**Kick-off: six servo planetary gearheads**

Machine builders need gearheads that bolt between their own servo motor and their machine. We sell through dealers, who fit the motors themselves with hex keys and want few different spares. Plan for 3,000 a year of each form.

Faces, in mm (pilot; screws on circle; shaft):

| Form | Machine side | Motor side |
|---|---|---|
| A inline 25:1 | 52; 4 M5 on 62; 16 x 28 | 30; M4 on 46; 8 x 25 |
| B inline 5:1 | 50; 4 M5 on 70; 16 x 28 | 50; M4 on 70; 14 x 30 |
| C inline 25:1 | 64; 4 M6 on 85; 22 x 40 | 60; M5 on 75; 14 x 40 |
| D inline 5:1 | 72; 8 M4 on 87; rotating flange 50, 8 M5 on 40 | as B |
| E right angle 25:1 | 68; 4 M6 on 80; 22 x 36 | 70; M5 on 90; 19 x 40 |
| F right angle 25:1 | 70; 4 M6 on 85; 22 x 36 | as E |

- Rated torque: 27 N m for A, B and D, 75 N m for C, E and F; three times that at an emergency stop.
- Greatest radial load at mid-shaft or flange: 1,200 N and 2,400 N respectively.
- Life: 20,000 h at rated torque and 3,000 rpm in. C, D and F carry pinions and turntables, so they see the greatest radial load throughout. A, B and E mostly drive couplings, and must stand half of it throughout.
- Backlash at the output: 8 arcmin at most.
- Inline: motor face at most 115 mm behind the mounting face. Right angle: at most 200 mm deep behind the mounting face, motor face at most 105 mm from the output axis.
- Mass: one of each, together, at most 20 kg.
- Any mounting position, coolant mist, no regreasing.

# The design

**Two gear kits for six faces**

Dealers want few spares, so I start by asking whether one set of gears can serve all six. The 75 N m gears suit B badly: its M5 screw heads, 8.5 mm wide on a 70 mm circle, leave 61.5 mm for the body beside them, and the large ring's tooth roots lie at 59.6 mm. Beside the heads that is 0.95 mm of wall. Behind them, where B's ring lies, there is room, but C's first stage, cover and gears would add 0.8 kg to A alone, and the wider housings and carriers of A, B and D would take the set past 20 kg. The 27 N m gears don't suit C, E and F either: at 75 N m their tooth load per millimetre of face and module is 2.3 times that of the larger gears.

So there are two kits. A, B and D share module 0.6 with planets 10 mm wide, and C, E and F share module 0.8 with planets 13 mm wide. Both have a sun of 18 teeth, three planets of 27 and a ring of 72, which gives 1 + 72/18 = 5.

**Reaching 25:1**

A single stage of 25:1 needs a ring 24 times the sun. With a sun of diameter 1, the planets are 11.5 across but their centres lie only 10.8 apart, so three of them collide. Two 5:1 stages in series do it with the same gears.

In the large kit each output planet pin carries 75 N m / (3 x 18 mm) = 1.39 kN. Each sun tooth carries 15 N m / (3 x 7.2 mm) = 694 N. With 12 mm of full tooth width and a Lewis factor of 0.31, the root sees 694 / (12 x 0.8 x 0.31) = 233 MPa, and 700 MPa at an emergency stop. Suns and planets are therefore carburised 16MnCr5.

The suns are pressed into their sockets. A plain press fit would hold an estimated 17 N m against the 16.2 of an emergency stop in the small kit, and 48 against 45 in the large, at the loose limit of the fit. That is too little to hang a load on, so the suns are locked by form: ridges round the shank, rolled before it is carburised, bite 0.1 mm into the softer wall. The ground end of the shank goes in first and centres the sun.

**Ring teeth in the housing wall**

At C's 68 mm waist there is 4.2 mm of metal outside the tooth roots. A separate ring would have to share that with the housing, so I cut the teeth into the housing itself. It is 42CrMo4, tempered to 34 HRC before cutting, so that no quench warps the teeth.

The teeth are broached, and therefore straight. The blind rings end in a relief at least 4.5 mm long, where the short push broach clears its chips. Straight teeth are louder than helical ones, and I accept that.

**Planets, pins and backlash**

A plain bush would need clearance, which goes straight into backlash. A full ring of graded needles keeps 0.005 mm of play. The pin diameter follows from the needles: ten of 2.5 mm close on a 5.6 mm pin, eighteen of 2 mm on a 9.55 mm pin.

Each mesh has 0.016 mm of backlash, so one stage gives (0.016 + 0.005) / 13.5 rad = 5.3 arcmin in the small kit and 4.0 in the large. The first stage adds a fifth of its own. This relies on honed gears sorted to suit their ring.

**Three ways to carry the output**

Each output carrier is one piece with its shaft or flange and has a bearing on each side of the planets.

- **A, B and E:** deep-groove bearings with a picked shim. On A, 1,200 N at mid-shaft acts 27 mm ahead of the front bearing, and the bearings are 45 mm apart. The front one carries 1,200 x 72 / 45 = 1.9 kN. With the bearings close round the planets, 26.5 mm apart, it would carry 2.4 kN.
- **C and F:** these must hold 2,400 N all the time, and E's arrangement stands only about 1,350 N. They get a taper roller bearing in front and a 40° angular contact bearing behind. A threaded collar draws up the cone, which has 3 mm of free room behind it.
- **D:** two angular contact bearings back to back, preloaded by a screwed retainer over a ground shim.

The shafts are 42CrMo4. At an emergency stop the 13 mm core under A's keyway sees 16 x 81 N m / (π x 13³) = 188 MPa in shear.

**Holding the motor shaft**

A separate coupling would put two shaft ends in line. On C the motor shaft enters the hub by up to 31 mm, and without that the unit would grow from 103 to about 134 mm, past the limit of 115.

So the hub has a slit sleeve with a clamp ring and one tangential class 12.9 screw. On C a slit bush reduces its 19 mm bore to 14. A plugged hole in the adapter gives the hex key access, outside the input seal. On B and D the M4 screw holds an estimated 21 N m, and a stop asks 81/5 = 16.2.

**Turning the corner at low torque**

A bevel pair at the output would see 75 N m, and the planetary stages would lie on the motor leg. C is already 103 mm long from face to face, so with a corner added the 105 mm limit would go.

At the motor end the pair sees 3 N m, or 3 N m / 12.9 mm = 233 N at mid-tooth. I chose a bought spiral mitre pair of module 1.5 with 20 teeth. Its maker must still confirm it for that load at 3,000 rpm, and for the 9 N m of a stop. Each gear overhangs two 7202 bearings set back to back with a ground 2 mm spacer. Shims set the mesh.

**Making 3,000 of each**

- **Housings and output carriers:** forged, then turned and milled. This saves most cutting where a wide flange or cage joins a thinner body or shaft, and least on the housings of A and E. Stage housings are turned from tube. Hubs, bevel shafts and first carriers are turned too, and suns and planets are hobbed.
- **Covers, pinion housings and adapters:** machined aluminium 6061-T6. The pinion housings and the adapters of E and F weigh about 0.9 kg together, and would weigh about 2.7 kg in steel. With the other aluminium pieces changed too, the set would go well past 20 kg.
- **Elbow:** gravity die cast in A356, 6,000 a year, shared by E and F. The die parts in the plane of both axes, and a steel core with 2° of draft forms each leg. Faces and bores are machined.
- **Thrust washers and shims:** stamped from spring steel.

Bearings, needles, mitre gears, seals, rings and screws are bought. The narrow output seals of C and D are moulded to order. There are no cables: motor, brake and encoder are the customer's.

**Assembly and service**

Needles and washers are greased round a dummy pin and slid into the carrier windows with their planet. The real pin is then pressed to its floor and staked. The carriers' ball bearings have 0.01 mm of play in their bores, so a carrier goes in by hand and is turned until its teeth find the mesh.

The stage housing, on the 25:1 units, and the finished input cover follow, on spigots, with a dowel that only clocks them and eight long screws. On E and F the elbow is screwed to the bevel cover from the gear side, before that cover goes on, and the pinion is then twisted into mesh. The adapter goes on last. Dealers only open the plug, clamp the shaft and bolt on the motor.

**Check against the brief**

- Ratios and faces: met. On A and B the cone up to the seal's track would cost the 28 mm shaft its first millimetre, so it lies behind that length, level with the seal's front, and the lip runs deeper. The sockets take motor shafts of 26.5 mm (A), 32 (B, D), 40.5 (C) and 42 (E, F).
- Emergency torque: to be tested. The weak spot is the pressed-in suns. If one slips, the motor's brake loses the load, and a raised axis can fall. With no help from friction, the small kit's 24 ridges press on 24 x 0.1 x 3.7 = 8.9 mm² of socket wall with 16.2 N m / 4 mm = 4.05 kN. That is 456 MPa, and 443 in the large kit, about half of what this steel yields at. The ridges cut into a shank of only 8 or 12 mm and leave 5.5 or 6.5 mm of its length to centre the sun, so the lock's strength at a stop and the suns' run-out need a test.
- Full radial load for 20,000 h on C, D and F: to be tested. That their bearings stand it is a bare estimate, so their loads, preload included, must first be set against the makers' ratings. On A, B and E it is an occasional limit, also to be tested.
- Half radial load on A, B and E: met by estimate on A and E, not yet shown on B. A stands about 1,070 N against 600. B shares A's carrier but turns five times as fast. With its bearings 26.5 mm apart it would stand only 500 N against 600, and E, with 30 mm, 1,150 against 1,200. I keep the shared carrier and the simple bearings, so the rear bearings lie further back. With 45 mm between its bearings, about all that A's length allows, B's front one carries 600 x 72 / 45 = 960 N, against the 500 x 53.5 / 26.5 = 1,009 N it stands. With 42 mm, E's carries 1,200 x 73.5 / 42 = 2,100 N, against 1,150 x 61.5 / 30 = 2,358 N. B's 5% rests on an estimate, so its bearing life must still be tested.
- Life of gears, needles and bevel bearings: to be tested. My tooth sums cover only the roots, so flank pressure and bearing lives have to be calculated before that.
- Backlash: met by calculation. A is worst at 6.4 arcmin against 8; E and F reach about 5.3 with the bevel pair.
- Inline length: met, 114 mm at most (A) against 115.
- Right angle: met. F is deepest at 134.5 + 40 = 174.5 mm of the 200 allowed, and the motor face is 92 mm from the axis, of 105.
- Mass: about 19 kg by estimate, of which the wide bearing spacing of A, B and E takes 1.2 kg. That is close to 20, so the set must still be weighed.
- Coolant mist, grease for life, any position: seals at both ends and sealant in the joints; to be tested.
- Few spares: met in part. Gears, pins and washers come in two sizes, but each form has its own housing; whether that is few enough is still to be asked of the dealers. Four adapters serve the six forms: D takes B's and F E's, since necks and motor faces match. On B and D only 1 mm of metal separates the motor recess from the plug's thread. The taper plug wedges there, so a trial with it fully tightened must show that the metal holds.
- Volume: the processes suit 3,000 of each a year; not costed.

design.py (build123d, millimetres) builds the pieces and their assembly, and ends with product, the parts list, where each made piece names the folder of its shop programs. Its other words: bodies: what moves as one, the first standing still; joins: how the copies of a body hold; joints: a tree, each at 0 in the pose drawn; couples: gears, screws, belts and cables; order: each copy with the way it comes from, and how far; show: about six seconds of the product at work; stands: false if it is held, hung or bolted down; mounted: what a wall, door or bench holds; part_of: the larger machine; carries: the load of its use; yearly: how many are made in a year; spec: the ratings, loads, sizes and flows of such a product. Part 1 of 2:

FILE: design.py
"""A family of six servo planetary gearheads, built from a small and a large kit.

A inline, round face, 25:1         B inline, square flange, 5:1       C inline, long pilot, 25:1
D rotating flange, 5:1             E right angle, round face, 25:1    F right angle, long pilot, 25:1
Every round piece lies along its own Z, with +Z toward the output.
"""
import math
from collections import defaultdict, namedtuple
from types import SimpleNamespace as Sizes

from build123d import *


# ---------------------------------------------------------------- sizes
EDGE, LEAD = 0.3, 0.5  # broken edge, lead-in chamfer
FILLET = 0.5  # at the root of an output shaft
SLIP, SPIGOT_PLAY, DOWEL_PLAY = 0.03, 0.02, 0.02  # on the diameter; spigots and necks are H7/h6
SEAT_PLAY = 0.01  # H6 round the carriers' ball bearings: a carrier slides home by hand, turned until its teeth find the mesh
SHAFT_PLAY, PILOT_PLAY = 0.025, 0.06  # F7 for the motor's k6 shaft, which is clamped first and centres the motor in its looser recess
JOURNAL, CUP_PRESS, PIN_PRESS = 0.01, 0.025, 0.015  # interference of a bearing ring (k5, N7), a taper cup (P7), a planet pin
SQUEEZE = 0.2  # of a seal's lip and rubber jacket, on the diameter
SPIGOT, FLOAT, GAP = 1.5, 0.1, 0.5  # a bearing lies SPIGOT deep in its seat, and a spigot that doesn't back it stops FLOAT short; running room between faces
SEAM = 0.35  # depth of the fine 60 degree lines round the bodies
PITCH = {3: 0.5, 4: 0.7, 5: 0.8, 6: 1, 8: 1.25}
CLEARANCE = {3: 3.4, 4: 4.5, 5: 5.5, 6: 6.6}
COUNTERBORE = {3: 6, 4: 7.5}
CAP_HEAD = {3: (5.5, 2.5), 4: (7, 3)}  # ISO 4762: head, key
FINE = 1  # pitch of collars and plugs
DOWEL, DOWEL_DEPTH = 3, 4
BODY_SCREWS, BODY_SCREW_ANGLE = 8, 22.5
WASHER_STRIP, SHIM_STRIP = 0.38, 0.46
STAKE = Sizes(sunk=1, thick=0.5, width=2, reach=0.8)  # a planet pin ends so far inside the cage, and two lugs are staked over it
REAMER_SHORT, PIN_LEAD = 0.5, 0.6  # the reamer stops short of a flat floor, and the planet pin's chamfer clears that ledge
DOG = Sizes(d=3, length=8, tip=2, tip_length=1.5, key=1.5, enters=1, hole=2.2)  # ISO 4028 screw that keeps a slack clamp ring on its sleeve, slit over slit

# One stage: 1 + 72 / 18 = 5
SUN, PLANET, RING, PLANETS = 18, 27, 72, 3
RATIO = 1 + RING / SUN
PRESSURE_ANGLE = 20
# Backlash of a stage is (2 THINNING + NEEDLE_PLAY) / orbit. At the output: A 6.4, B and D 5.3, C 4.8, E and F 5.3 arcmin.
THINNING, NEEDLE_PLAY = 0.008, 0.005  # half a mesh's backlash, with honed gears sorted to suit their ring; play of graded needles
REAR_WALL, TAIL, LIP = 8, 4.5, 1.5  # of a carrier: wall behind the planets, end with a snap ring, end with a lip
SUN_SEAT = REAR_WALL - GAP  # the sun is wider than its planets
RIDGE = 0.1  # how deep the ridges round a sun's shank bite into the wall of its socket

Ring = namedtuple("Ring", "bore outer width")
BEARINGS = {
    "6004": Ring(20, 42, 12), "6006": Ring(30, 55, 13), "6807": Ring(35, 47, 7), "6810": Ring(50, 65, 7),
    "6903": Ring(17, 30, 7), "6904": Ring(20, 37, 9), "6905": Ring(25, 42, 9), "7202": Ring(15, 35, 11),
    "71807": Ring(35, 47, 7), "71810": Ring(50, 65, 7), "71908": Ring(40, 62, 12), "32906": Ring(30, 47, 12), "32006": Ring(30, 55, 17)}
CONTACT_ANGLES = {"7202": 40, "71807": 40, "71810": 40, "71908": 15}  # of the angular contact bearings
RADIAL_PLAY = {"6807": "C3", "6810": "C3"}  # of the deep-groove bearings whose journals the planet pins swell
CORNERS = {"6004": 0.6, "6006": 1}  # of the inner rings that lie over a fillet
CUPS = {"32906": (9, 39.6, 43.4), "32006": (13, 44.4, 51.9)}  # width, and the raceway's two diameters
BEARING_GRAMS = {"6807": 29, "6810": 50, "6904": 37, "6905": 42, "7202": 45, "71807": 28, "71810": 50, "71908": 112, "32906": 74, "32006": 172}
Clip = namedtuple("Clip", "groove width thick slot lug eye", defaults=(0, 0))  # groove diameter, radial width, thickness, groove width, lug height, plier hole
CLIPS = {  # SW and SB are the lugless snap rings for shafts and bores
    "DIN471 12": Clip(11.5, 1.8, 1, 1.1, 3.3, 1.7), "DIN471 17": Clip(16.2, 2.3, 1, 1.1, 3.8, 1.7),
    "DIN471 20": Clip(19, 2.6, 1.2, 1.3, 4, 2), "DIN471 25": Clip(23.9, 3, 1.2, 1.3, 4.4, 2), "SW 35": Clip(33.9, 2.3, 1.5, 1.6), "SW 50": Clip(48.8, 2.3, 1.5, 1.6),
    "SB 30": Clip(31.2, 2.3, 1.5, 1.6), "SB 37": Clip(38.2, 2.3, 1.5, 1.6), "SB 42": Clip(43.2, 2.3, 1.5, 1.6)}

# A pin is as thick as closes its ring of needles. clamp_at, adapter_web and seal_sunk count from the end of the cover's neck.
# Clamp screws are class 12.9, tightened to 2 N m (M3) or 4.5 N m (M4); the M4 then holds 21 N m on a 14 mm shaft, where an emergency stop asks 16.2.
SMALL = Sizes(  # the kit of B and D
    name="small", module=0.6, face=10, pin=5.6, pin_length=21.5, needle=2.5, vent=3, washer=13, shank=8, shank_length=10, sun_press=0.035, ridges=24, ridge_length=4,
    cage=38, front_wall=3.5, opening=17, nose=16, window=20, window_radius=2.5, window_floor=4,
    rear="6807", relief=45.2, screw=3, circle=54, torque=27, radial=1200,
    hub="small", bearing="6904", seal=Ring(24, 32, 5), seal_sunk=3, motor_shaft=14, motor_depth=28, sleeve=17, neck=47, neck_end=26,
    clamp=31, clamp_width=10, clamp_at=5, clamp_offset=11.5, clamp_seat=4.5, clamp_thread=4, clamp_screw=12, adapter_screw=10, balance=4,
    adapter_circle=41, adapter_bore=35.5, adapter_web=3.5, plug=8, plug_key=4)
SLIM = Sizes(**vars(SMALL) | dict(  # A has the same gears, and an input for an 8 mm motor shaft
    hub="A", bearing="6903", seal=Ring(20, 30, 5), seal_sunk=2, motor_shaft=8, motor_depth=23, sleeve=11, neck_end=22.5,
    clamp=25, clamp_width=8, clamp_offset=9, clamp_thread=3, clamp_screw=10, balance=3, adapter_bore=33))
LARGE = Sizes(  # the kit of C, E and F
    name="large", module=0.8, face=13, pin=9.55, pin_length=24, needle=2, vent=4, washer=16, shank=12, shank_length=12, sun_press=0.048, ridges=36, ridge_length=5,
    cage=53, front_wall=4, opening=22, nose=21, window=27, window_radius=3.3, window_floor=5,
    rear="6810", relief=60.5, screw=4, circle=72, torque=75, radial=2400,
    hub="large", bearing="6905", seal=Ring(30, 40, 5), seal_sunk=0, motor_shaft=19, motor_depth=31, sleeve=22, neck=63, neck_end=23,
    clamp=37, clamp_width=11, clamp_at=9.5, clamp_offset=14, clamp_seat=6, clamp_thread=4, clamp_screw=12, adapter_screw=12, balance=4.5,
    adapter_circle=51, adapter_bore=42, adapter_web=4, plug=10, plug_key=5)
for kit in (SMALL, SLIM, LARGE):
    kit.orbit = kit.module * (SUN + PLANET) / 2
    kit.window_top = REAR_WALL + kit.face + 2 * GAP  # these two from the back of the carrier's rear bearing
    kit.top = kit.window_top + kit.front_wall
    kit.sun_width = kit.window_top + GAP - SUN_SEAT
    kit.ring_tip, kit.ring_root = round(kit.module * (RING - 1.7), 1), kit.module * (RING + 2.5)
    kit.ring_mouth = kit.ring_root + 0.2
    kit.planet_bore = kit.pin + 2 * kit.needle + NEEDLE_PLAY
    kit.spigot = BEARINGS[kit.rear].outer + SEAT_PLAY - SPIGOT_PLAY
    kit.motor_bore = kit.motor_shaft + SHAFT_PLAY
RING_LEAD = 1  # length of the cone that leads the planets into the ring's teeth
COVER_RECESS, INPUT_SEAT = 3.5, 7.5  # behind a cover's face: room for the carrier's tail, front of the input bearing
SLIT, BALANCE_ANGLE = 1, 13  # of the motor clamp: two holes opposite the slit balance its screw
PLUG_LENGTH = 8  # DIN 906

Shaft = namedtuple("Shaft", "d key key_depth key_short thread thread_depth")  # keyways to DIN 6885
SHAFT_16, SHAFT_22 = Shaft(16, 5, 3, 3, 5, 12.5), Shaft(22, 6, 3.5, 4, 8, 19)
Flange = namedtuple("Flange", "square corners thick")
# Pilot, hole circle and thread are those of the 40, 60, 72 and 80 mm servo frames. overlap: how far the adapter reaches over its neck.
Adapter = namedtuple("Adapter", "square corners thick pilot pilot_depth cavity circle thread plug_offset screw_angle overlap", defaults=[3])

# Heights from each unit's mounting face. datum: the back of the output carrier's rear bearing; stage: the first stage lies so much further back.
# spigot: from the datum to the housing's joint face. shim: a DIN 988 ring before the front bearing, picked to take out the end play.
# Bearings, shims, seat, datum
A = Sizes(name="A", kit=SLIM, shaft=SHAFT_16, tip=36, shoulder=8, nose=44, top=7, pilot=52, pilot_height=5,
          rim=70, rim_length=14, waist=60, cone=(-47.5, -49.5), body=63, circle=62, fixing=5,
          seal=Ring(17, 30, 5), front="6004", shim=Ring(30, 42, 0.3), seat=1, rear="6807", datum=-53.5, spigot=2.5, stage=24, stage_body=63, lines=[6],
          band=52, flute=6.35,  # the cover's neck, fluted for the heads of the body screws
          adapter=Adapter(52, 68, 15, 30, 3, 33, 46, 4, 9.5, 0, 2.5), bush=0)
B = Sizes(name="B", kit=SMALL, tip=37, nose=44, top=8, pilot=50, pilot_height=7,
          flange=Flange(62, 80, 6), waist=60, cone=(-41.5, -43), line=-44, body=63, circle=70, fixing=5,
          seal=A.seal, front=A.front, shim=A.shim, seat=2, rear=A.rear, datum=-52.5, spigot=SPIGOT, stage=0,
          adapter=Adapter(64, 82, 17, 50, 4, 44, 70, 4, 12, 0), bush=0)  # the motor recess stops 1 short of the plug's thread
C = Sizes(name="C", kit=LARGE, shaft=SHAFT_22, tip=62, shoulder=22, nose=63, top=21, pilot=64, pilot_height=6,
          flange=Flange(72, 97, 7), waist=68, cone=(-12, -17), body=79, circle=85, fixing=6,
          seal=Ring(50, 58, 5), front="32906", seat=15, rear="71810", datum=-26, spigot=SPIGOT, thread=28, collar_circle=40, collar_angle=0,
          stage=28, stage_body=87, stage_cone=(8.5, 12.5), lines=[],
          adapter=Adapter(73, 93, 27, 60, 4, 56, 75, 5, 15, 45, 2.5), bush=14)
D = Sizes(name="D", kit=SMALL, tip=24, shoulder=19.5, nose=71, top=18.5, pilot=72, pilot_height=10,
          rim=95, rim_length=5.5, back_pilot=14, body=70, circle=87, fixing=4, screw_circle=62,
          hub=50, recess=25, recess_depth=6, hub_circle=40, hub_thread=5, hub_depth=7.5,
          seal=Ring(56, 66, 5), front="71908", seat=13, rear="71807", datum=-21.5, spigot=SPIGOT, stage=0,
          adapter=B.adapter, bush=0)
E = Sizes(name="E", kit=LARGE, shaft=SHAFT_22, tip=46, shoulder=10, nose=59, top=9, pilot=68, pilot_height=7,
          rim=90, rim_length=21, waist=86, cone=(-47.5, -49.5), body=89, circle=80, fixing=6,
          seal=Ring(25, 38, 5), front="6006", shim=Ring(45, 55, 0.3), seat=3, rear="6810", datum=-49, spigot=SPIGOT, stage=28, stage_body=89, lines=[8, 18],
          adapter=Adapter(80, 106, 25, 70, 6, 66, 90, 5, 11.5, 45), bush=0)
F = Sizes(name="F", kit=LARGE, shaft=SHAFT_22, tip=56, shoulder=20, nose=68, top=18, pilot=70, pilot_height=6.5,
          flange=Flange(75, 98, 7), waist=73, cone=(-24, -27), body=79, circle=85, fixing=6,
          seal=Ring(42, 62, 7), front="32006", seat=11, rear="71810", datum=-35, spigot=SPIGOT, thread=30, collar_circle=36, collar_angle=27,
          stage=44, stage_body=89, stage_cone=(11, 17.5), lines=[31.5],
          adapter=E.adapter, bush=0)
NOTCH, COLLAR_HOLE, COLLAR_HOLE_DEPTH = 10, 3.5, 3  # key room behind the flange holes; holes for the pin spanner
SHARED_ADAPTERS = {"D": "B", "F": "E"}  # D and F carry the second copies of these
# D's angular contact bearings stand back to back. The retainer is screwed home on the carrier's tail, and the shim under its rim is picked for 0.02 of preload
RETAINER = Sizes(d=39, web=2, tail=2, screw=3, screws=6, screw_length=8)
RETAINER_SHIM = Ring(BEARINGS[D.rear].bore + 0.2, RETAINER.d, SHIM_STRIP)
RETAINER_STRIP = 0.76  # the shim is ground from it in grades of 0.01, from 0.25 to 0.7
Cover = namedtuple("Cover", "kit body rim circle")
COVER_A, COVER_B = Cover(SLIM, A.stage_body, 6, SMALL.circle), Cover(SMALL, B.body, 13, SMALL.circle)
COVER_C, COVER_D = Cover(LARGE, C.stage_body, 13.5, LARGE.circle), Cover(SMALL, D.body, 15, D.screw_circle)
BEVEL_COVER = Cover(LARGE, E.stage_body, 14, LARGE.circle)
SKIRT = BEARINGS[SMALL.rear].width + 2 * SPIGOT  # A's cover reaches so much further forward, and holds the first carrier's bearing

# The right-angle drive, measured from the point where its axes cross.
ELBOW = Sizes(leg=59, ball=40, blend=2, start=9, front=40, side=29, bore=42, gear_room=39, floor=13, throat=26, circle=51, screw_seat=8, side_screws=6)
PINION = Sizes(cone=(45, 49), body=70, face=67, screw_seat=48, motor_depth=35)
PINION.neck_end = PINION.face + E.adapter.overlap
MITRE = Sizes(module=1.5, teeth=20, face=6, spiral=35, bore=12, hub=24, thinning=0.03,  # a bought pair, carburised and lapped
              press=0.025,  # the fit alone holds an emergency stop, and the key backs it up
              bearing="7202", seats=(24, 37), collar=2, tip=8.5, key=4, key_length=10, key_depth=2.5, key_at=18)
MITRE.cone = MITRE.module * MITRE.teeth / 2 * math.sqrt(2)
MITRE.toe = 1 - MITRE.face / MITRE.cone
MITRE.lead = round(math.tau * (MITRE.cone - MITRE.face / 2) / math.tan(math.radians(MITRE.spiral)))
MITRE.front = round((MITRE.cone + 1.25 * MITRE.module) / math.sqrt(2) * MITRE.toe, 1)

# Where each unit lies: middle of its mounting face, heading, and angle of its keyway.
C.length = C.stage - C.datum + SPIGOT + LARGE.neck_end - C.adapter.overlap + C.adapter.thick
STANDS = {"A": ((-166, -44, A.rim / 2), 50, 160), "B": ((-183, 126, B.adapter.square / 2), -124, 180),
          "C": ((-46, -16, C.length), -33, 130), "D": ((9, -147, D.rim / 2), -40, 90),
          "E": ((64, 29, E.rim / 2), -47, 170), "F": ((126, -176, PINION.face + F.adapter.thick), -33, -85)}


# ---------------------------------------------------------------- sketches and holes
def polar(r, angle):
    return r * math.cos(math.radians(angle)), r * math.sin(math.radians(angle))


def outline(outside, inside=()):
    """Half section (r, z) from corners (diameter, z[, chamfer]) listed front to back. Square outer corners are broken."""
    inside = inside or [(0, outside[0][1]), (0, outside[-1][1])]
    corners = [(c[0] / 2, c[1], c[2] if len(c) > 2 else EDGE) for c in [*outside, *reversed(inside)]]
    corners = [c for c, before in zip(corners, corners[-1:] + corners) if math.dist(c[:2], before[:2]) > 1e-6]
    points = []
    for before, (r, z, size), after in zip(corners[-1:] + corners, corners, corners[1:] + corners[:1]):
        a, b = (Vector(p[0] - r, p[1] - z).normalized() for p in (before, after))
        if r and size and a.cross(b).Z > 0.999:
            points += [(r + way.X * size, z + way.Y * size) for way in (a, b)]
        elif abs(a.cross(b).Z) > 1e-6:
            points.append((r, z))
    return points


def half_section(points):
    with BuildSketch(Plane.XZ) as section:
        with BuildLine():
            Polyline(*points, close=True)
        make_face()
    return section.sketch


def groove(d, clip, face, way=1):
    """Corners of a retaining ring's groove in diameter d; the ring bears on `face` from the front (way 1) or from behind."""
    high, low = sorted((face, face + way * clip.slot), reverse=True)
    return [(d, high, 0), (clip.groove, high), (clip.groove, low), (d, low, 0)]


def tight(bearing):
    """The bore in aluminium that grips a bearing's outer ring."""
    return bearing.outer - JOURNAL


def main_seat(number):
    """The bore for a carrier's bearing."""
    return BEARINGS[number].outer + (-CUP_PRESS if number in CUPS else SEAT_PLAY)


def seam(d, z):
    half = SEAM * math.tan(math.radians(30))
    return [(d, z + half), (d - 2 * SEAM, z), (d, z - half)]


def square_outline(square, corners, z):
    with BuildSketch(Plane.XY.offset(z)) as face:
        Rectangle(square, square)
        Circle(corners / 2, mode=Mode.INTERSECT)
    return face.sketch


# kind: "drill", "flat" (flat floor), "ream", "seat" (reamed, flat floor) or "tap"; mouth: diameter of the countersink
Holes = namedtuple("Holes", "name kind d depth places way through mouth pitch", defaults=(False, 0, 0))
FORWARD, BACK = (0, 0, 1), (0, 0, -1)


def circle_of(d, count, z, start=0):
    return [(*polar(d / 2, start + 360 * k / count), z) for k in range(count)]


def pilot_hole(holes):
    """Diameter and full depth of what is drilled first."""
    if holes.kind == "tap":
        pitch = holes.pitch or PITCH[holes.d]
        return round(holes.d - pitch + 0.01, 1), holes.depth + 2 * pitch
    if holes.kind == "ream":
        return round(holes.d - 0.2, 1), holes.depth + 0.6
    if holes.kind == "seat":
        return round(holes.d - 0.15, 1), holes.depth
    return holes.d, holes.depth


def cut_holes(*patterns):
    for holes in patterns:
        r, (drill, deep) = holes.d / 2, pilot_hole(holes)
        points = [(0, 0), *([(holes.mouth / 2, 0), (r, holes.mouth / 2 - r)] if holes.mouth else [(r, 0)]), (r, holes.depth)]
        if holes.through or holes.kind == "flat":
            points.append((0, holes.depth))
        elif holes.kind == "seat":
            points[-1:] = [(r, deep - REAMER_SHORT), (drill / 2, deep - REAMER_SHORT), (drill / 2, deep), (0, deep)]
        else:
            points += [(drill / 2, holes.depth), (drill / 2, deep)] * (deep > holes.depth) + [(0, deep + drill / 2 * math.tan(math.radians(20)))]
        with BuildPart(mode=Mode.PRIVATE) as hole:
            revolve(half_section(points), Axis.Z)
        add([Plane(at, z_dir=holes.way) * hole.part for at in holes.places], mode=Mode.SUBTRACT)


def tapped(name, d, depth, places, way):
    return Holes(name, "tap", d, depth, places, way, mouth=d + 0.3)


def screw_holes(kit, circle, z, length, way):
    return Holes("body screws", "drill", CLEARANCE[kit.screw], length, circle_of(circle, BODY_SCREWS, z, BODY_SCREW_ANGLE), way, True)


def dowel_hole(circle, z, way):
    """The dowel only clocks the pieces; it slips into two blind holes, which shut it in."""
    return Holes("dowel", "ream", DOWEL + DOWEL_PLAY, DOWEL_DEPTH + GAP * (way == BACK), circle_of(circle, 1, z), way, mouth=DOWEL + 0.6)


def flank(module, teeth, radii, thinning):
    """(radius, half the tooth's angle in degrees) on an involute."""
    alpha, pitch = math.radians(PRESSURE_ANGLE), module * teeth / 2
    rolls = [math.acos(min(1, pitch * math.cos(alpha) / r)) for r in radii]
    half = (math.pi * module / 2 - thinning) / (2 * pitch) + math.tan(alpha) - alpha
    return [(r, math.degrees(half - math.tan(roll) + roll)) for r, roll in zip(radii, rolls)]


def toothed(module, teeth, root, tip, thinning, z):
    """A gear's outline with one tooth on +X."""
    start = max(root / 2, module * teeth / 2 * math.cos(math.radians(PRESSURE_ANGLE)))
    side = flank(module, teeth, [start + share * (tip / 2 - start) for share in (0, 0.08, 0.25, 0.5, 0.75, 1)], thinning)
    step, foot = 360 / teeth, side[0][1]
    with BuildLine() as tooth:
        rise, fall = ([polar(r, way * half) for r, half in side] for way in (-1, 1))
        Spline(*rise)
        ThreePointArc(rise[-1], (tip / 2, 0), fall[-1])
        Spline(*fall[::-1])
        ThreePointArc(polar(root / 2, foot), polar(root / 2, step / 2), polar(root / 2, step - foot))
        if start > root / 2:
            Line(fall[0], polar(root / 2, foot))
            Line(polar(root / 2, step - foot), polar(start, step - foot))
    return Face(Wire([Pos(0, 0, z) * Rot(0, 0, step * k) * edge for k in range(teeth) for edge in tooth.wire().edges()]))


def outer_teeth(kit, teeth, z):
    """They reach a little past the turned blank, which gives them their tips."""
    return toothed(kit.module, teeth, kit.module * (teeth - 2.5), kit.module * (teeth + 2.2), THINNING, z)


def cut_ring_teeth(kit, datum):
    gaps = toothed(kit.module, RING, kit.ring_tip - 0.2, kit.ring_root, -THINNING, datum + REAR_WALL - RING_LEAD)
    extrude(gaps, kit.window_top - REAR_WALL + 2 * RING_LEAD, dir=FORWARD, mode=Mode.SUBTRACT)


# ---------------------------------------------------------------- housings
def ring_bore(kit, datum):
    """Corners of the ring gear's bore and of the lead-in behind it."""
    return [(kit.ring_tip, datum + kit.window_top, 0), (kit.ring_tip, datum + REAR_WALL), (kit.ring_mouth, datum + REAR_WALL - RING_LEAD)]


def rear_seat(number, datum, end):
    return [(main_seat(number), datum + BEARINGS[number].width), (main_seat(number), end)]


def housing_end(u):
    return u.datum - u.spigot


def housing_section(u):
    kit, front, bore, end = u.kit, BEARINGS[u.front], main_seat(u.front), housing_end(u)
    seal_floor, shoulder, teeth = u.top - u.seal.width, u.seat - front.width, u.datum + kit.window_top
    if u in (A, B, E):
        room, floor = shoulder, u.seat + u.shim.width
        outside = [(u.nose, u.top, LEAD), (u.nose, u.pilot_height), (u.pilot, u.pilot_height, LEAD), (u.pilot, 0)]
        inside = [(u.seal.outer - 2, seal_floor, 0), (u.seal.outer - 2, floor, 0), (bore, floor), (bore, room, LEAD)]
    else:
        room = teeth + RING_LEAD if u is D else u.datum + kit.top + GAP
        outside = [(u.nose, u.top, LEAD), (u.nose, u.pilot_height + (u.pilot - u.nose) / 2), (u.pilot, u.pilot_height), (u.pilot, 0)]
        inside = [(bore, seal_floor, LEAD), (bore, shoulder), (front.outer - 5, shoulder), (front.outer - 5, room)]
    inside += [(kit.ring_mouth, room)] if u is D else [(kit.relief, room), (kit.relief, teeth)]  # D's planets come in from the front; the other rings end in a relief for the chips
    if u in (A, E):
        outside += [(u.rim, 0, LEAD), (u.rim, -u.rim_length, LEAD), (u.waist, -u.rim_length), (u.waist, u.cone[0]), (u.body, u.cone[1])]
    elif u is D:
        outside += [(u.rim, 0, LEAD), (u.rim, -u.rim_length, LEAD), (u.pilot, -u.rim_length), (u.pilot, -u.back_pilot), (u.body, -u.back_pilot - 1)]
    else:
        outside += [(u.flange.corners, 0, LEAD), (u.flange.corners, -u.flange.thick, LEAD), (u.waist, -u.flange.thick), (u.waist, u.cone[0]), (u.body, u.cone[1])]
    if u is B:
        outside += seam(u.body, u.line)
    return outline([*outside, (u.body, end)],
                   [(u.seal.outer, u.top, LEAD), (u.seal.outer, seal_floor), *inside, *ring_bore(kit, u.datum), *rear_seat(u.rear, u.datum, end)])


def housing_holes(u):
    kit, end, circle = u.kit, housing_end(u), D.screw_circle if u is D else u.kit.circle
    if u in (A, E):
        fixing = tapped("fixing holes", u.fixing, 2 * u.fixing, circle_of(u.circle, 4, 0), BACK)
    elif u is D:
        fixing = Holes("fixing holes", "drill", CLEARANCE[u.fixing], u.rim_length, circle_of(u.circle, 8, 0), BACK, True)
    else:
        fixing = Holes("fixing holes", "drill", CLEARANCE[u.fixing], u.flange.thick, circle_of(u.circle, 4, 0, 45), BACK, True)
    return [fixing, tapped("body screws", kit.screw, {"C": 9.6, "E": 11, "F": 8.2}.get(u.name, 10), circle_of(circle, BODY_SCREWS, end, BODY_SCREW_ANGLE), FORWARD), dowel_hole(circle, end, FORWARD)]


def housing(u):
    with BuildPart() as body:
        revolve(half_section(housing_section(u)), Axis.Z)
        if u in (B, C, F):
            with BuildSketch():
                Circle(u.flange.corners)
                Rectangle(u.flange.square, u.flange.square, mode=Mode.SUBTRACT)
            extrude(amount=-u.flange.thick, mode=Mode.SUBTRACT)
        if u in (C, F):
            with BuildSketch(Plane.XY.offset(u.cone[0])):
                with PolarLocations(u.circle / 2, 4, 45):
                    Circle(NOTCH / 2)
            extrude(amount=housing_end(u) - u.cone[0], mode=Mode.SUBTRACT)
        cut_holes(*housing_holes(u))
        cut_ring_teeth(u.kit, u.datum)
    return body.part


def stage_length(u):
    return u.stage - u.spigot + SPIGOT - SKIRT * (u is A)


def stage_housing_section(u):
    """Its spigot backs the output's rear bearing, but stays clear of those that a collar preloads. A's has a second spigot, for the cover."""
    kit, datum, end, top = u.kit, u.spigot - u.stage, -stage_length(u), u.spigot - FLOAT * (u in (C, F))
    outside = [(kit.spigot, top), (kit.spigot, 0), (u.body, 0)]
    if u.stage_body > u.body:
        outside += [(u.body, -u.stage_cone[0]), (u.stage_body, -u.stage_cone[1])]
    outside += [*(corner for z in u.lines for corner in seam(u.stage_body, -z)), (u.stage_body, end)]
    inside = [(kit.ring_mouth, top, 0), (kit.ring_mouth, datum + kit.window_top), *ring_bore(kit, datum)]
    if u is A:
        back = end - SPIGOT + FLOAT
        return outline([*outside, (kit.spigot, end), (kit.spigot, back)], [*inside[:-1], (kit.ring_mouth, back)])
    return outline(outside, [*inside, *rear_seat(kit.rear, datum, end)])


def stage_housing_holes(u):
    kit, length = u.kit, stage_length(u)
    return [screw_holes(kit, kit.circle, -length, length, FORWARD), dowel_hole(kit.circle, -length, FORWARD), dowel_hole(kit.circle, 0, BACK)]


def stage_housing(u):
    with BuildPart() as body:
        revolve(half_section(stage_housing_section(u)), Axis.Z)
        cut_holes(*stage_housing_holes(u))
        cut_ring_teeth(u.kit, u.spigot - u.stage)
    return body.part


# ---------------------------------------------------------------- carriers and gears
def snap_ring_tail(kit):
    rear = BEARINGS[kit.rear]
    d = rear.bore + JOURNAL
    return [(kit.cage, rear.width), (d, rear.width), *groove(d, CLIPS[f"SW {rear.bore}"], 0, -1), (d, -TAIL)]


def carrier_end(u):
    return u.datum - {"C": LIP, "F": LIP, "D": RETAINER.tail}.get(u.name, 0)


def shaft_root(u):
    """Where the front journal rises from the cage. A taper cone stands clear of it, so that the collar can draw it up."""
    return u.datum + u.kit.top if u in (C, F) else u.seat - BEARINGS[u.front].width


def carrier_section(u):
    kit, front, rear = u.kit, BEARINGS[u.front], BEARINGS[u.rear]
    journal, back, root = front.bore + JOURNAL, rear.bore + JOURNAL, shaft_root(u)
    inside = [(0, u.tip)]
    if u is D:
        step = u.datum + rear.width + EDGE  # clear of the rear bearing, which the retainer draws up
        outside = [(u.hub, u.tip, LEAD), (u.hub, u.shoulder), (u.seal.bore, u.shoulder, LEAD), (u.seal.bore, u.seat + GAP), (front.bore + 6, u.seat + GAP),
                   (front.bore + 6, u.seat, 0), (journal, u.seat), (journal, root - GAP, LEAD), (kit.cage, root - GAP), (kit.cage, step), (back, step), (back, carrier_end(u))]
        inside = [(u.recess, u.tip, LEAD), (u.recess, u.tip - u.recess_depth), (0, u.tip - u.recess_depth)]
    elif u in (C, F):
        relief = [(u.thread, u.seat, 0), (u.thread - 1.6, u.seat), (u.thread - 1.6, u.seat - 2 * FINE), (journal, u.seat - 2 * FINE)]
        outside = [(u.shaft.d, u.tip, LEAD), (u.shaft.d, u.shoulder), (u.thread, u.shoulder, 0.7), *relief, (journal, root),
                   (back, root, LEAD), (back, u.datum), (kit.cage, u.datum), (kit.cage, u.datum - LIP)]
    else:
        boss = front.bore + (5 if u is E else 3.5)
        outside = [(u.shaft.d, u.tip, LEAD), (u.shaft.d, u.shoulder), (u.seal.bore, u.shoulder - (u is A)), (u.seal.bore, u.seat + 2), (journal, u.seat + GAP),
                   (journal, root), (boss, root, 0), (boss, root - GAP),
                   (kit.cage, root - GAP), (kit.cage, u.datum + rear.width), (back, u.datum + rear.width), (back, u.datum, LEAD)]
    floor = u.datum + kit.window_top + 1
    return outline(outside, [*inside, (0, floor), (kit.opening - 2 * LEAD, floor), (kit.opening, floor - LEAD), (kit.opening, carrier_end(u))])


def pin_back(kit, way):
    """From the datum to the back of a pin that is pressed in that way."""
    return STAKE.sunk if way == FORWARD else kit.top - STAKE.sunk - kit.pin_length


def pin_holes(kit, datum, face, way):
    """A pin is pressed in from `face` until it stands on the floor."""
    floor = datum + pin_back(kit, way) + kit.pin_length * (way == FORWARD)
    return Holes("planet pins", "seat", kit.pin - PIN_PRESS, abs(floor - face), circle_of(2 * kit.orbit, PLANETS, face), way, mouth=kit.pin + 0.4)


def vent_holes(kit, start, end):
    """Through the floors: they let out air and grease, and take a drift."""
    return Holes("vents", "drill", kit.vent, end - start, circle_of(2 * kit.orbit, PLANETS, start), FORWARD, True)


def retainer_screws(z):
    return circle_of(2 * D.kit.orbit, RETAINER.screws, z, 180 / RETAINER.screws)


def carrier_holes(u):
    """The first two are cut from the back."""
    pins = pin_holes(u.kit, u.datum, carrier_end(u), FORWARD)
    if u is not D:
        return [pins, vent_holes(u.kit, carrier_end(u) + pins.depth, shaft_root(u)),
                Holes("end thread", "tap", u.shaft.thread, u.shaft.thread_depth, [(0, 0, u.tip)], BACK, mouth=u.shaft.thread + 1.5)]
    return [pins, tapped("retainer screws", RETAINER.screw, RETAINER.screw_length - RETAINER.web + 1, retainer_screws(carrier_end(u)), FORWARD),
            tapped("flange holes", u.hub_thread, u.hub_depth, circle_of(u.hub_circle, 8, u.tip, 22.5), BACK),
            Holes("flange dowel", "ream", u.hub_thread, u.recess_depth, circle_of(u.hub_circle, 1, u.tip), BACK, mouth=u.hub_thread + 0.4),
            Holes("centre", "drill", 2, 3, [(0, 0, u.tip - u.recess_depth)], BACK, mouth=5)]


def cut_windows(kit, datum):
    for k in range(PLANETS):
        out = Vector(polar(1, 360 * k / PLANETS))
        with BuildSketch(Plane(out * kit.window_floor + (0, 0, datum + (REAR_WALL + kit.window_top) / 2), FORWARD, out)) as window:
            RectangleRounded(kit.window_top - REAR_WALL, kit.window, kit.window_radius)
        extrude(window.sketch, kit.cage / 2, mode=Mode.SUBTRACT)


def stake(kit, pins):
    """A punch shears two lugs from the rim of each hole down onto the pin."""
    r, dent = pins.d / 2, pins.depth - kit.pin_length - STAKE.thick
    mouths = [Plane(at, (*at[:2], 0), pins.way) for at in pins.places]
    with BuildSketch(*mouths) as dents:
        Circle(r + STAKE.reach * STAKE.thick / dent)
        Rectangle(STAKE.width, 2 * pins.d, mode=Mode.INTERSECT)
    extrude(dents.sketch, dent, dir=pins.way, mode=Mode.SUBTRACT)
    with BuildSketch(*[mouth.offset(dent) for mouth in mouths]) as lugs:
        Rectangle(STAKE.width, pins.mouth)
        Circle(r - STAKE.reach, mode=Mode.SUBTRACT)
    extrude(lugs.sketch, STAKE.thick, dir=pins.way)


def carrier(u, staked=True):
    with BuildPart() as body:
        revolve(half_section(carrier_section(u)), Axis.Z)
        if u is not D:
            fillet(body.edges().filter_by(GeomType.CIRCLE).filter_by(lambda e: abs(e.arc_center.Z - shaft_root(u)) < 1e-6).sort_by(SortBy.RADIUS)[0], FILLET)
        cut_windows(u.kit, u.datum)
        cut_holes(*carrier_holes(u))
        if u is not D:
            with BuildSketch(Plane.YZ.offset(u.shaft.d / 2)):
                SlotCenterPoint((0, u.tip), (0, u.shoulder + u.shaft.key_short + u.shaft.key / 2), u.shaft.key)
            extrude(amount=-u.shaft.key_depth, mode=Mode.SUBTRACT)
        if staked:
            stake(u.kit, carrier_holes(u)[0])
    return body.part


def first_carrier_section(u):
    """Its nose reaches forward to the output sun."""
    kit, tip, floor = u.kit, u.stage + SUN_SEAT, u.kit.window_top + 1
    return outline([(kit.nose, tip), (kit.nose, kit.top), (kit.cage, kit.top), *snap_ring_tail(kit)],
                   [(kit.shank, tip), (kit.shank, floor, 0), (kit.opening, floor), (kit.opening, -TAIL)])


def first_carrier_holes(kit):
    return [pin_holes(kit, 0, kit.top, BACK), vent_holes(kit, -TAIL, STAKE.sunk)]


def first_carrier(u, staked=True):
    with BuildPart() as body:
        revolve(half_section(first_carrier_section(u)), Axis.Z)
        cut_windows(u.kit, 0)
        cut_holes(*first_carrier_holes(u.kit))
        if staked:
            stake(u.kit, first_carrier_holes(u.kit)[0])
    return body.part


def retainer_section():
    """z = 0 is the end of the carrier's tail, on which it centres."""
    rim, pilot = RETAINER.tail - SHIM_STRIP, BEARINGS[D.rear].bore + JOURNAL + SLIP
    return outline([(RETAINER.d, rim), (RETAINER.d, -RETAINER.web)], [(pilot, rim), (pilot, 0), (D.kit.opening, 0), (D.kit.opening, -RETAINER.web)])


def retainer_holes():
    return Holes("screw holes", "drill", CLEARANCE[RETAINER.screw], RETAINER.web, retainer_screws(-RETAINER.web), FORWARD, True)


def make_retainer():
    with BuildPart() as ring:
        revolve(half_section(retainer_section()), Axis.Z)
        cut_holes(retainer_holes())
    return ring.part


def collar_height(u):
    return u.shoulder - GAP - u.seat


def collar_section(u):
    """Its foot draws up the taper bearing's cone, and the seal runs on its rim. It is set by the shaft's drag, and locked with threadlocker."""
    top, foot, rim = collar_height(u), BEARINGS[u.front].bore + 6, u.top - u.seal.width + GAP - u.seat
    return outline([(u.seal.bore, top, LEAD), (u.seal.bore, rim), (foot + 2 * rim, rim), (foot, 0)], [(u.thread, top, 0), (u.thread, 0, 0)])


def collar_holes(u):
    return Holes("spanner holes", "drill", COLLAR_HOLE, COLLAR_HOLE_DEPTH, circle_of(u.collar_circle, 4, collar_height(u)), BACK)


def collar(u):
    with BuildPart() as nut:
        revolve(half_section(collar_section(u)), Axis.Z)
        cut_holes(collar_holes(u))
    return nut.part


def sun_section(kit):
    """The teeth are chamfered at the end that slides into mesh. The ground end of the shank centres the sun; a neck before it carries the ridges, and has room for what they scrape off."""
    tip, shank, neck, ground = kit.module * (SUN + 2), kit.shank + kit.sun_press, kit.shank - 4 * RIDGE, -kit.ridge_length - GAP
    return outline([(tip, kit.sun_width, 2 * GAP), (tip, 0, 0), (neck, 0, 0), (neck, ground), (shank, ground, 0.1), (shank, -kit.shank_length, LEAD)])


def sun(kit):
    with BuildPart() as gear:
        revolve(half_section(sun_section(kit)), Axis.Z)
        extrude(outer_teeth(kit, SUN, -kit.shank_length), kit.shank_length + kit.sun_width, dir=FORWARD, mode=Mode.INTERSECT)
        with BuildSketch(Plane.XY.offset(-kit.ridge_length)):
            with BuildLine():
                Polyline(*[polar(kit.shank / 2 + (RIDGE if k % 2 else -4 * RIDGE), 180 * k / kit.ridges) for k in range(2 * kit.ridges)], close=True)
            make_face()
        extrude(amount=kit.ridge_length + GAP)
    return gear.part


def planet_section(kit):
    tip = kit.module * (PLANET + 2)
    return outline([(tip, kit.face, LEAD), (tip, 0, LEAD)], [(kit.planet_bore, kit.face), (kit.planet_bore, 0)])


def planet(kit):
    with BuildPart() as gear:
        revolve(half_section(planet_section(kit)), Axis.Z)
        extrude(outer_teeth(kit, PLANET, 0), kit.face, dir=FORWARD, mode=Mode.INTERSECT)
    return gear.part


def pin_section(d, length, lead):
    return outline([(d, length, lead), (d, 0, lead)])


def pin(d, length, lead=EDGE):
    with BuildPart() as rod:
        revolve(half_section(pin_section(d, length, lead)), Axis.Z)
    return rod.part


def planet_pin(kit):
    return pin(kit.pin, kit.pin_length, PIN_LEAD)


def flat_ring(bore, outer, thick):
    with BuildPart() as ring:
        with BuildSketch():
            Circle(outer / 2)
            Circle(bore / 2, mode=Mode.SUBTRACT)
        extrude(amount=thick)
    return ring.part


def thrust_washer_ring(kit):
    return Ring(kit.pin + 0.2, kit.washer, WASHER_STRIP)


# ---------------------------------------------------------------- input side
def cover_face(cover):
    return SKIRT * (cover is COVER_A)


def cover_front(cover):
    """Corners of the spigot (A: the bearing seat) and rim, and of the recess for the carrier's tail. z = 0 lies SPIGOT behind the bearing; B's spigot backs it."""
    kit, top, rim = cover.kit, SPIGOT - FLOAT * (cover is not COVER_B), (cover.body, -cover.rim, LEAD)
    recess, bore = BEARINGS[kit.rear].outer - 4, main_seat(kit.rear)
    if cover is COVER_A:
        band_end = A.adapter.overlap + FLOAT - kit.neck_end
        return [(cover.body, SKIRT), rim, (A.band, -cover.rim), (A.band, band_end)], [(bore, SKIRT), (bore, SPIGOT), (recess, SPIGOT), (recess, -COVER_RECESS)]
    return [(kit.spigot, top), (kit.spigot, 0), (cover.body, 0), rim], [(recess, top), (recess, -COVER_RECESS)]


def cover_section(cover):
    kit, (outside, inside) = cover.kit, cover_front(cover)
    bearing, seal_floor = BEARINGS[kit.bearing], kit.seal.width + kit.seal_sunk - kit.neck_end
    shoulder = -INPUT_SEAT - bearing.width
    return outline([*outside, (kit.neck - SPIGOT_PLAY, outside[-1][1]), (kit.neck - SPIGOT_PLAY, -kit.neck_end)],
                   [*inside, (tight(bearing), -COVER_RECESS), *groove(tight(bearing), CLIPS[f"SB {bearing.outer}"], -INPUT_SEAT), (tight(bearing), shoulder),
                    (kit.seal.outer - 3, shoulder), (kit.seal.outer - 3, seal_floor), (kit.seal.outer, seal_floor), (kit.seal.outer, -kit.neck_end, LEAD)])


def cover_holes(cover, angle=0):
    kit, face = cover.kit, cover_face(cover)
    return [screw_holes(kit, cover.circle, face, cover.rim + face, BACK), dowel_hole(cover.circle, face, BACK),
            tapped("adapter screws", kit.screw, 2 * kit.screw + 1.5, circle_of(kit.adapter_circle, 4, -kit.neck_end, angle), FORWARD)]


def cover_flutes():
    end = A.kit.neck_end
    return Holes("flutes", "flat", A.flute, end - COVER_A.rim, circle_of(COVER_A.circle, BODY_SCREWS, -end, BODY_SCREW_ANGLE), FORWARD)


def input_cover(cover, angle=0):
    with BuildPart() as body:
        revolve(half_section(cover_section(cover)), Axis.Z)
        cut_holes(*cover_holes(cover, angle))
        if cover is COVER_A:
            cut_holes(cover_flutes())
    return body.part


def sleeve_end(kit, neck_end):
    return -neck_end - kit.clamp_at - kit.clamp_width / 2


def slit_length(kit):
    """The slit runs on through a thin neck, so that the clamp closes it easily, and stops short of the seal track."""
    return kit.seal_sunk - sleeve_end(kit, 0) - 2 * GAP


def motor_socket(kit, shoulder, end, depth):
    """Corners of the seal track, neck and clamp sleeve, and of the bore for the motor's shaft."""
    sleeve, neck, root, track = kit.sleeve - SLIP, kit.sleeve + 2, end + kit.clamp_width, end + slit_length(kit) + GAP
    return ([(kit.seal.bore, shoulder), (kit.seal.bore, track, 1), (neck, track), (neck, root), (sleeve, root), (sleeve, end)],
            [(0, end + depth), (kit.motor_bore, end + depth), (kit.motor_bore, end)])


def sun_socket(kit, tip):
    floor = tip - kit.shank_length - 1
    return [(kit.shank, tip), (kit.shank, floor), (0, floor)]


def dog_hole(kit, end):
    return Holes("hole for the dog point", "drill", DOG.hole, (kit.sleeve - kit.motor_shaft) / 2 + GAP, [(0, kit.sleeve / 2, end + kit.clamp_width / 2)], (0, -1, 0), True)


def cut_slit(kit, end):
    with BuildSketch(Plane.XY.offset(end)) as slit:
        Rectangle(2 * kit.sleeve, SLIT)
    extrude(slit.sketch, slit_length(kit), mode=Mode.SUBTRACT)
    cut_holes(dog_hole(kit, end))


def hub_section(kit):
    bearing, tip, step = BEARINGS[kit.bearing], SPIGOT + SUN_SEAT, -COVER_RECESS - GAP
    journal = bearing.bore + JOURNAL
    outside, inside = motor_socket(kit, -INPUT_SEAT - bearing.width, sleeve_end(kit, kit.neck_end), kit.motor_depth)
    return outline([(kit.nose, tip), (kit.nose, step), (journal, step - (kit is SLIM), LEAD), *groove(journal, CLIPS[f"DIN471 {bearing.bore}"], -INPUT_SEAT),
                    (journal, -INPUT_SEAT - bearing.width), *outside], [*sun_socket(kit, tip), *inside])


def input_hub(kit):
    with BuildPart() as hub:
        revolve(half_section(hub_section(kit)), Axis.Z)
        cut_slit(kit, sleeve_end(kit, kit.neck_end))
    return hub.part


def clamp_section(kit):
    half = kit.clamp_width / 2
    return outline([(kit.clamp, half, LEAD), (kit.clamp, -half, LEAD)], [(kit.sleeve, half), (kit.sleeve, -half)])


def clamp_holes(kit):
    r, x, size, down = kit.clamp / 2, kit.clamp_offset, kit.clamp_thread, (0, -1, 0)
    balance = [(*polar((kit.clamp + kit.sleeve) / 4, 180 + way * BALANCE_ANGLE), -kit.clamp_width / 2) for way in (-1, 1)]
    return [Holes("screw seat", "flat", COUNTERBORE[size], r - kit.clamp_seat, [(x, r, 0)], down),
            Holes("screw passage", "flat", CLEARANCE[size], kit.clamp_seat, [(x, kit.clamp_seat, 0)], down),
            Holes("clamp thread", "tap", size, round(math.sqrt(r ** 2 - (x - size / 2) ** 2) + 0.1, 1), [(x, 0, 0)], down, True),
            Holes("set screw", "tap", DOG.d, r - kit.sleeve / 2 + 1.5, [(0, r, 0)], down, True),
            Holes("balance holes", "drill", kit.balance, kit.clamp_width - 2, balance, FORWARD)]


def clamp_ring(kit):
    with BuildPart() as ring:
        revolve(half_section(clamp_section(kit)), Axis.Z)
        cut_holes(*clamp_holes(kit))
        Box(kit.clamp, SLIT, 2 * kit.clamp_width, align=(Align.MIN, Align.CENTER, Align.CENTER), mode=Mode.SUBTRACT)
    return ring.part


def bush_section(u):
    d, length = u.kit.motor_shaft - JOURNAL, u.kit.motor_depth
    return outline([(d, length, LEAD), (d, 0)], [(u.bush + SHAFT_PLAY, length), (u.bush + SHAFT_PLAY, 0)])


def bush(u):
    """Reduces the hub's bore for a thinner motor shaft"""
    with BuildPart() as sleeve:
        revolve(half_section(bush_section(u)), Axis.Z)
        Box(u.kit.motor_shaft, SLIT, u.kit.motor_depth, align=(Align.MIN, Align.CENTER, Align.MIN), mode=Mode.SUBTRACT)
    return sleeve.part


def adapter_bore(u):
    """z = 0 is the end of the neck that carries the adapter."""
    kit, a, front = u.kit, u.adapter, u.adapter.overlap
    back, web = front - a.thick, -kit.adapter_web
    return [(kit.neck, front), (kit.neck, 0), (kit.adapter_bore, 0), (kit.adapter_bore, web), (a.cavity, web),
            (a.cavity, back + a.pilot_depth), (a.pilot + PILOT_PLAY, back + a.pilot_depth), (a.pilot + PILOT_PLAY, back, LEAD)]


def adapter_section(u):
    front = u.adapter.overlap
    return outline([(u.adapter.corners + 2, front, 0), (u.adapter.corners + 2, front - u.adapter.thick, 0)], adapter_bore(u))


def plug_place(u):
    return u.adapter.plug_offset, u.adapter.square / 2, -u.kit.clamp_at


def adapter_holes(u):
    kit, a = u.kit, u.adapter
    back, web = u.adapter.overlap - a.thick, -kit.adapter_web
    return [Holes("screw seats", "flat", COUNTERBORE[kit.screw], web - back, circle_of(kit.adapter_circle, 4, back, a.screw_angle), FORWARD),
            Holes("adapter screws", "drill", CLEARANCE[kit.screw], -web, circle_of(kit.adapter_circle, 4, web, a.screw_angle), FORWARD, True),
            tapped("motor screws", a.thread, 2 * a.thread, circle_of(a.circle, 4, back, 45), FORWARD),
            Holes("key passage", "flat", kit.plug - FINE, a.square / 2 - 4, [plug_place(u)], (0, -1, 0)),
            Holes("plug thread", "tap", kit.plug, PLUG_LENGTH + (5 if u is E else 2), [plug_place(u)], (0, -1, 0), True, kit.plug + 2, FINE)]


def adapter(u):
    with BuildPart() as plate:
        extrude(square_outline(u.adapter.square, u.adapter.corners, u.adapter.overlap), -u.adapter.thick)
        revolve(half_section(adapter_section(u)), Axis.Z, mode=Mode.INTERSECT)
        cut_holes(*adapter_holes(u))
    return plate.part


# ---------------------------------------------------------------- right-angle drive
APEX = BEVEL_COVER.rim + ELBOW.front  # behind the bevel cover's face
ELBOW_LEGS = (Plane.XY, ELBOW.front), (Plane.YZ, ELBOW.side)
# A shim behind each mitre gear and a DIN 988 ring in front of it are picked as a pair to set the backlash; only the middle pair is drawn
SHIM, FRONT_SHIM = Ring(MITRE.bore + 0.2, MITRE.hub, SHIM_STRIP), Ring(MITRE.bore, 18, 0.5)
# Each shaft's bearings stand back to back. The gear is pressed home against their inner rings and the spacer between them, which is picked for 0 to 0.01 of preload
SPACER = Ring(BEARINGS[MITRE.bearing].bore + 0.2, 20, MITRE.seats[1] - MITRE.seats[0] - BEARINGS[MITRE.bearing].width)


def bevel_seats():
    """Corners of the two bearing seats with the shoulder between them, outward from the apex."""
    bearing, (inner, outer) = BEARINGS[MITRE.bearing], MITRE.seats
    return [(tight(bearing), inner), (tight(bearing), inner + bearing.width), (bearing.outer - 4, inner + bearing.width), (bearing.outer - 4, outer), (tight(bearing), outer)]


def bevel_cover_section():
    outside, inside = cover_front(BEVEL_COVER)
    boss = ELBOW.bore - SLIP
    return outline([*outside, (boss, -BEVEL_COVER.rim), (boss, MITRE.seats[0] - APEX, LEAD)],
                   [*inside, (tight(BEARINGS[MITRE.bearing]), -COVER_RECESS), *[(d, z - APEX) for d, z in reversed(bevel_seats())]])


def bevel_cover_holes():
    seat = ELBOW.screw_seat
    return [*cover_holes(BEVEL_COVER)[:2],
            Holes("screw seats", "flat", COUNTERBORE[4], seat - COVER_RECESS, circle_of(ELBOW.circle, 4, -COVER_RECESS, 45), BACK),
            Holes("elbow screws", "drill", CLEARANCE[4], BEVEL_COVER.rim - seat, circle_of(ELBOW.circle, 4, -seat, 45), BACK, True)]


def make_bevel_cover():
    with BuildPart() as body:
        revolve(half_section(bevel_cover_section()), Axis.Z)
        cut_holes(*bevel_cover_holes())
    return body.part


def elbow_bore(face):
    return Holes("bore", "flat", ELBOW.bore, face - MITRE.seats[0] + 1, [(0, 0, face) if face == ELBOW.front else (face, 0, 0)],
                 BACK if face == ELBOW.front else (-1, 0, 0), mouth=ELBOW.bore + 2 * LEAD)


def elbow_core(face, beyond):
    """Half section of the cast room in one leg; the front leg's also hollows the ball"""
    length, tip = face + beyond, -ELBOW.start if face == ELBOW.front else 0
    r, throat, draft = ELBOW.gear_room / 2 - GAP, ELBOW.throat / 2, math.tan(math.radians(2))
    with BuildSketch(Plane.XZ) as core:
        with BuildLine():
            Polyline((0, tip), (throat - 3, tip), (throat, ELBOW.start), (r, ELBOW.floor), (r + (length - ELBOW.floor) * draft, length), (0, length), close=True)
        make_face()
        fillet(core.vertices().filter_by(lambda v: v.X > 0.1 and v.Y < length - 0.1), ELBOW.blend)
    return core.sketch


def elbow_leg(length):
    """Half section of one leg; its closed end has draft and a rounded edge."""
    with BuildSketch(Plane.XZ) as leg:
        with BuildLine():
            Polyline((0, ELBOW.start - 1), (ELBOW.leg / 2, ELBOW.start + 0.5), (ELBOW.leg / 2, length), (0, length), close=True)
        make_face()
        fillet(leg.vertices().group_by(Axis.X)[-1].sort_by(Axis.Y)[0], ELBOW.blend)
    return leg.sketch


def elbow_skin(stock=0):
    """Two legs and a ball, blended where they meet; `stock` is left on both faces."""
    def in_crease(edge):
        points = [edge @ t for t in (0.2, 0.5, 0.8)]
        return (all(abs(p.X - p.Z) < 1e-3 for p in points)
                or all(abs(p.length - ELBOW.ball / 2) < 1e-3 and max(p.X, p.Z) > ELBOW.start - 0.1 for p in points))

    with BuildPart() as skin:
        revolve(Rot(0, 0, 180) * elbow_leg(ELBOW.front + 10), Axis.Z)
        revolve(Rot(-90, 0, 0) * (Plane.YZ * elbow_leg(ELBOW.front + 10)), Axis.X)
        Sphere(ELBOW.ball / 2, rotation=(90, 0, 0))
        fillet(skin.edges().filter_by(in_crease), ELBOW.blend)
        for plane, face in ELBOW_LEGS:
            split(bisect_by=plane.offset(face + stock), keep=Keep.BOTTOM)
    return skin.part


def elbow_holes():
    side = [(ELBOW.side, y, z) for y, z, _ in circle_of(ELBOW.circle, ELBOW.side_screws, 0)]
    return [tapped("cover screws", 4, 11.5, circle_of(ELBOW.circle, 4, ELBOW.front, 45), BACK), tapped("pinion housing screws", 3, 7, side, (-1, 0, 0))]


def make_elbow():
    with BuildPart() as body:
        add(elbow_skin())
        for plane, face in ELBOW_LEGS:
            revolve(plane * elbow_core(face, 1), Axis((0, 0, 0), plane.z_dir), mode=Mode.SUBTRACT)
            cut_holes(elbow_bore(face))
        cut_holes(*elbow_holes())
    return body.part


def pinion_housing_section():
    end, spigot, neck, seal = -PINION.neck_end, ELBOW.bore - SLIP, LARGE.neck - SPIGOT_PLAY, LARGE.seal
    return outline([(spigot, -MITRE.seats[0], LEAD), (spigot, -ELBOW.side), (ELBOW.leg, -ELBOW.side), (ELBOW.leg, -PINION.cone[0]), (PINION.body, -PINION.cone[1]),
                    (PINION.body, FLOAT - PINION.face), (neck, FLOAT - PINION.face), (neck, end)],
                   [*[(d, -z) for d, z in bevel_seats()], (tight(BEARINGS[MITRE.bearing]), end + seal.width), (seal.outer, end + seal.width), (seal.outer, end, LEAD)])


def pinion_housing_holes():
    end = -PINION.neck_end
    return [Holes("screw seats", "flat", COUNTERBORE[3], -end - PINION.screw_seat, circle_of(ELBOW.circle, ELBOW.side_screws, end, 30), FORWARD),
            Holes("elbow screws", "drill", CLEARANCE[3], PINION.screw_seat - ELBOW.side, circle_of(ELBOW.circle, ELBOW.side_screws, -PINION.screw_seat, 30), FORWARD, True),
            tapped("adapter screws", LARGE.screw, 2 * LARGE.screw + 1.5, circle_of(LARGE.adapter_circle, 4, end, E.adapter.screw_angle), FORWARD)]


def make_pinion_housing():
    with BuildPart() as body:
        revolve(half_section(pinion_housing_section()), Axis.Z)
        cut_holes(*pinion_housing_holes())
    return body.part


def bevel_stub():
    """Corners of the gear's seat and both journals, outward from the apex."""
    bearing, seat = BEARINGS[MITRE.bearing], MITRE.bore + MITRE.press
    shoulder = MITRE.seats[1] + bearing.width
    return [(seat, MITRE.tip, LEAD), *reversed(groove(seat, CLIPS["DIN471 12"], MITRE.front - FRONT_SHIM.width, -1)), (seat, MITRE.seats[0] + GAP),
            (bearing.bore + JOURNAL, MITRE.seats[0] + GAP, LEAD), (bearing.bore + JOURNAL, shoulder), (MITRE.hub, shoulder)]


def bevel_shaft_section():
    stub, tip = bevel_stub(), APEX + SPIGOT + SUN_SEAT
    collar_top = stub[-1][1] + MITRE.collar
    return outline([(LARGE.nose, tip), (LARGE.nose, collar_top), (MITRE.hub, collar_top), *reversed(stub)], [*sun_socket(LARGE, tip), (0, MITRE.tip)])


def pinion_shaft_section():
    stub = [(c[0], -c[1], *c[2:]) for c in bevel_stub()]
    step = stub[-1][1] - 1
    outside, inside = motor_socket(LARGE, step, sleeve_end(LARGE, PINION.neck_end), PINION.motor_depth)
    return outline([*stub, (MITRE.hub, step), *outside], [(0, -MITRE.tip), *inside])

def cut_keyseat(z):
    with BuildSketch(Plane.YZ.offset(MITRE.bore / 2 - MITRE.key_depth)) as seat:
        with Locations((0, z)):
            SlotOverall(MITRE.key_length, MITRE.key, rotation=90)
    extrude(seat.sketch, MITRE.key, mode=Mode.SUBTRACT)


def make_bevel_shaft():
    with BuildPart() as shaft:
        revolve(half_section(bevel_shaft_section()), Axis.Z)
        cut_keyseat(MITRE.key_at)
    return shaft.part


def make_pinion_shaft():
    with BuildPart() as shaft:
        revolve(half_section(pinion_shaft_section()), Axis.Z)
        cut_keyseat(-MITRE.key_at)
        cut_slit(LARGE, sleeve_end(LARGE, PINION.neck_end))
    return shaft.part


# ---------------------------------------------------------------- the made pieces of each unit and kit
def make_housing_a():
    return housing(A)


def make_housing_b():
    return housing(B)


def make_housing_c():
    return housing(C)


def make_housing_d():
    return housing(D)


def make_housing_e():
    return housing(E)


def make_housing_f():
    return housing(F)


def make_stage_housing_a():
    return stage_housing(A)


def make_stage_housing_c():
    return stage_housing(C)


def make_stage_housing_e():
    return stage_housing(E)


def make_stage_housing_f():
    return stage_housing(F)


def make_carrier_ab():
    return carrier(A)


def make_carrier_c():
    return carrier(C)


def make_carrier_d():
    return carrier(D)


def make_carrier_e():
    return carrier(E)


def make_carrier_f():
    return carrier(F)


def make_collar_c():
    return collar(C)


def make_collar_f():
    return collar(F)


def make_first_carrier_small():
    return first_carrier(A)


def make_first_carrier_large():
    return first_carrier(C)


def make_first_carrier_long():
    return first_carrier(F)


def make_sun_small():
    return sun(SMALL)


def make_sun_large():
    return sun(LARGE)


def make_planet_small():
    return planet(SMALL)


def make_planet_large():
    return planet(LARGE)


def make_planet_pin_small():
    return planet_pin(SMALL)


def make_planet_pin_large():
    return planet_pin(LARGE)


def make_thrust_washer_small():
    return flat_ring(*thrust_washer_ring(SMALL))


def make_thrust_washer_large():
    return flat_ring(*thrust_washer_ring(LARGE))


def make_input_hub_a():
    return input_hub(SLIM)


def make_input_hub_small():
    return input_hub(SMALL)


def make_input_hub_large():
    return input_hub(LARGE)


def make_clamp_ring_a():
    return clamp_ring(SLIM)


def make_clamp_ring_small():
    return clamp_ring(SMALL)


def make_clamp_ring_large():
    return clamp_ring(LARGE)


def make_shim():
    return flat_ring(*SHIM)


def make_spacer():
    return flat_ring(*SPACER)


def make_retainer_shim():
    return flat_ring(*RETAINER_SHIM)


def make_input_cover_a():
    return input_cover(COVER_A)


def make_input_cover_b():
    return input_cover(COVER_B)


def make_input_cover_c():
    return input_cover(COVER_C, C.adapter.screw_angle)


def make_input_cover_d():
    return input_cover(COVER_D)


def make_bush_c():
    return bush(C)


def make_adapter_a():
    return adapter(A)


def make_adapter_b():
    return adapter(B)


def make_adapter_c():
    return adapter(C)


def make_adapter_e():
    return adapter(E)


# ---------------------------------------------------------------- bought pieces
def make_bearing(number):
    """Inner and outer ring, standing on z = 0; a taper cone has its large end up. Balls, rollers and cage are left out"""
    bore, outer, width = BEARINGS[number]
    land = bore + 0.32 * (outer - bore)
    if number in CUPS:
        cup, small, large = CUPS[number]
        sections = (outline([(land + 2, width), (land + 2, cup + 1), (large, cup), (small, 0, 0)], [(bore, width), (bore, 0)]),
                    outline([(outer, cup), (outer, 0)], [(large + 0.04, cup), (small + 0.04, 0)]))
    else:
        race = outer - 0.32 * (outer - bore)
        shield = [(race, width, 0), (race, width - EDGE), (land + 0.06, width - EDGE, 0), (land + 0.06, EDGE, 0), (race, EDGE), (race, 0, 0)]
        corner = CORNERS.get(number, EDGE)
        sections = outline([(land, width, 0), (land, 0, 0)], [(bore, width, corner), (bore, 0, corner)]), outline([(outer, width), (outer, 0)], shield)
    rings = []
    for section in sections:
        with BuildPart() as ring:
            revolve(half_section(section), Axis.Z)
        rings.append(ring.part)
    return rings


def make_needles(kit):
    return flat_ring(kit.pin, kit.pin + 2 * kit.needle, kit.face - 0.2)


def make_seal(seal):
    """Its closed side lies on z = 0, and its lip points to the grease. Steel insert and garter spring are left out"""
    bore, outer, width = seal
    wall = min(1.5, (outer - bore) / 7)
    r, R = (bore - SQUEEZE) / 2, (outer + SQUEEZE) / 2
    with BuildPart() as ring:
        revolve(half_section([(r + EDGE, 0), (R, 0), (R, LEAD - width), (R - LEAD, -width), (R - wall, -width), (R - wall, -wall),
                              (r + wall, -wall), (r + wall, 1 - width), (r + LEAD, 1 - width), (r, 1.6 - width), (r, 2.2 - width), (r + EDGE, -wall)]), Axis.Z)
    return ring.part


def make_circlip(name):
    """As it sits in its groove; a ring with lugs tapers toward them."""
    clip = CLIPS[name]
    r, taper, gap = clip.groove / 2 - clip.width * name.startswith("SB"), clip.width / 4 * bool(clip.lug), clip.groove / 8
    with BuildPart() as ring:
        with BuildSketch():
            if clip.lug:
                Circle(r + clip.lug)
                Rectangle(clip.groove, gap + 2 * clip.lug, align=(Align.MIN, Align.CENTER), mode=Mode.INTERSECT)
            with Locations((-taper, 0)):
                Circle(r + clip.width - taper)
            Circle(r, mode=Mode.SUBTRACT)
            Rectangle(clip.groove, gap, align=(Align.MIN, Align.CENTER), mode=Mode.SUBTRACT)
            if clip.lug:
                angle = math.degrees(math.asin((gap + clip.lug) / (2 * r + clip.lug)))
                with Locations(*[polar(r + clip.lug / 2, way * angle) for way in (-1, 1)]):
                    Circle(clip.eye / 2, mode=Mode.SUBTRACT)
        extrude(amount=clip.thick)
    return ring.part


def make_shim_ring(ring):
    """DIN 988, with its play on shaft and bore."""
    return flat_ring(ring.bore + 0.1, ring.outer - 0.1, ring.width)
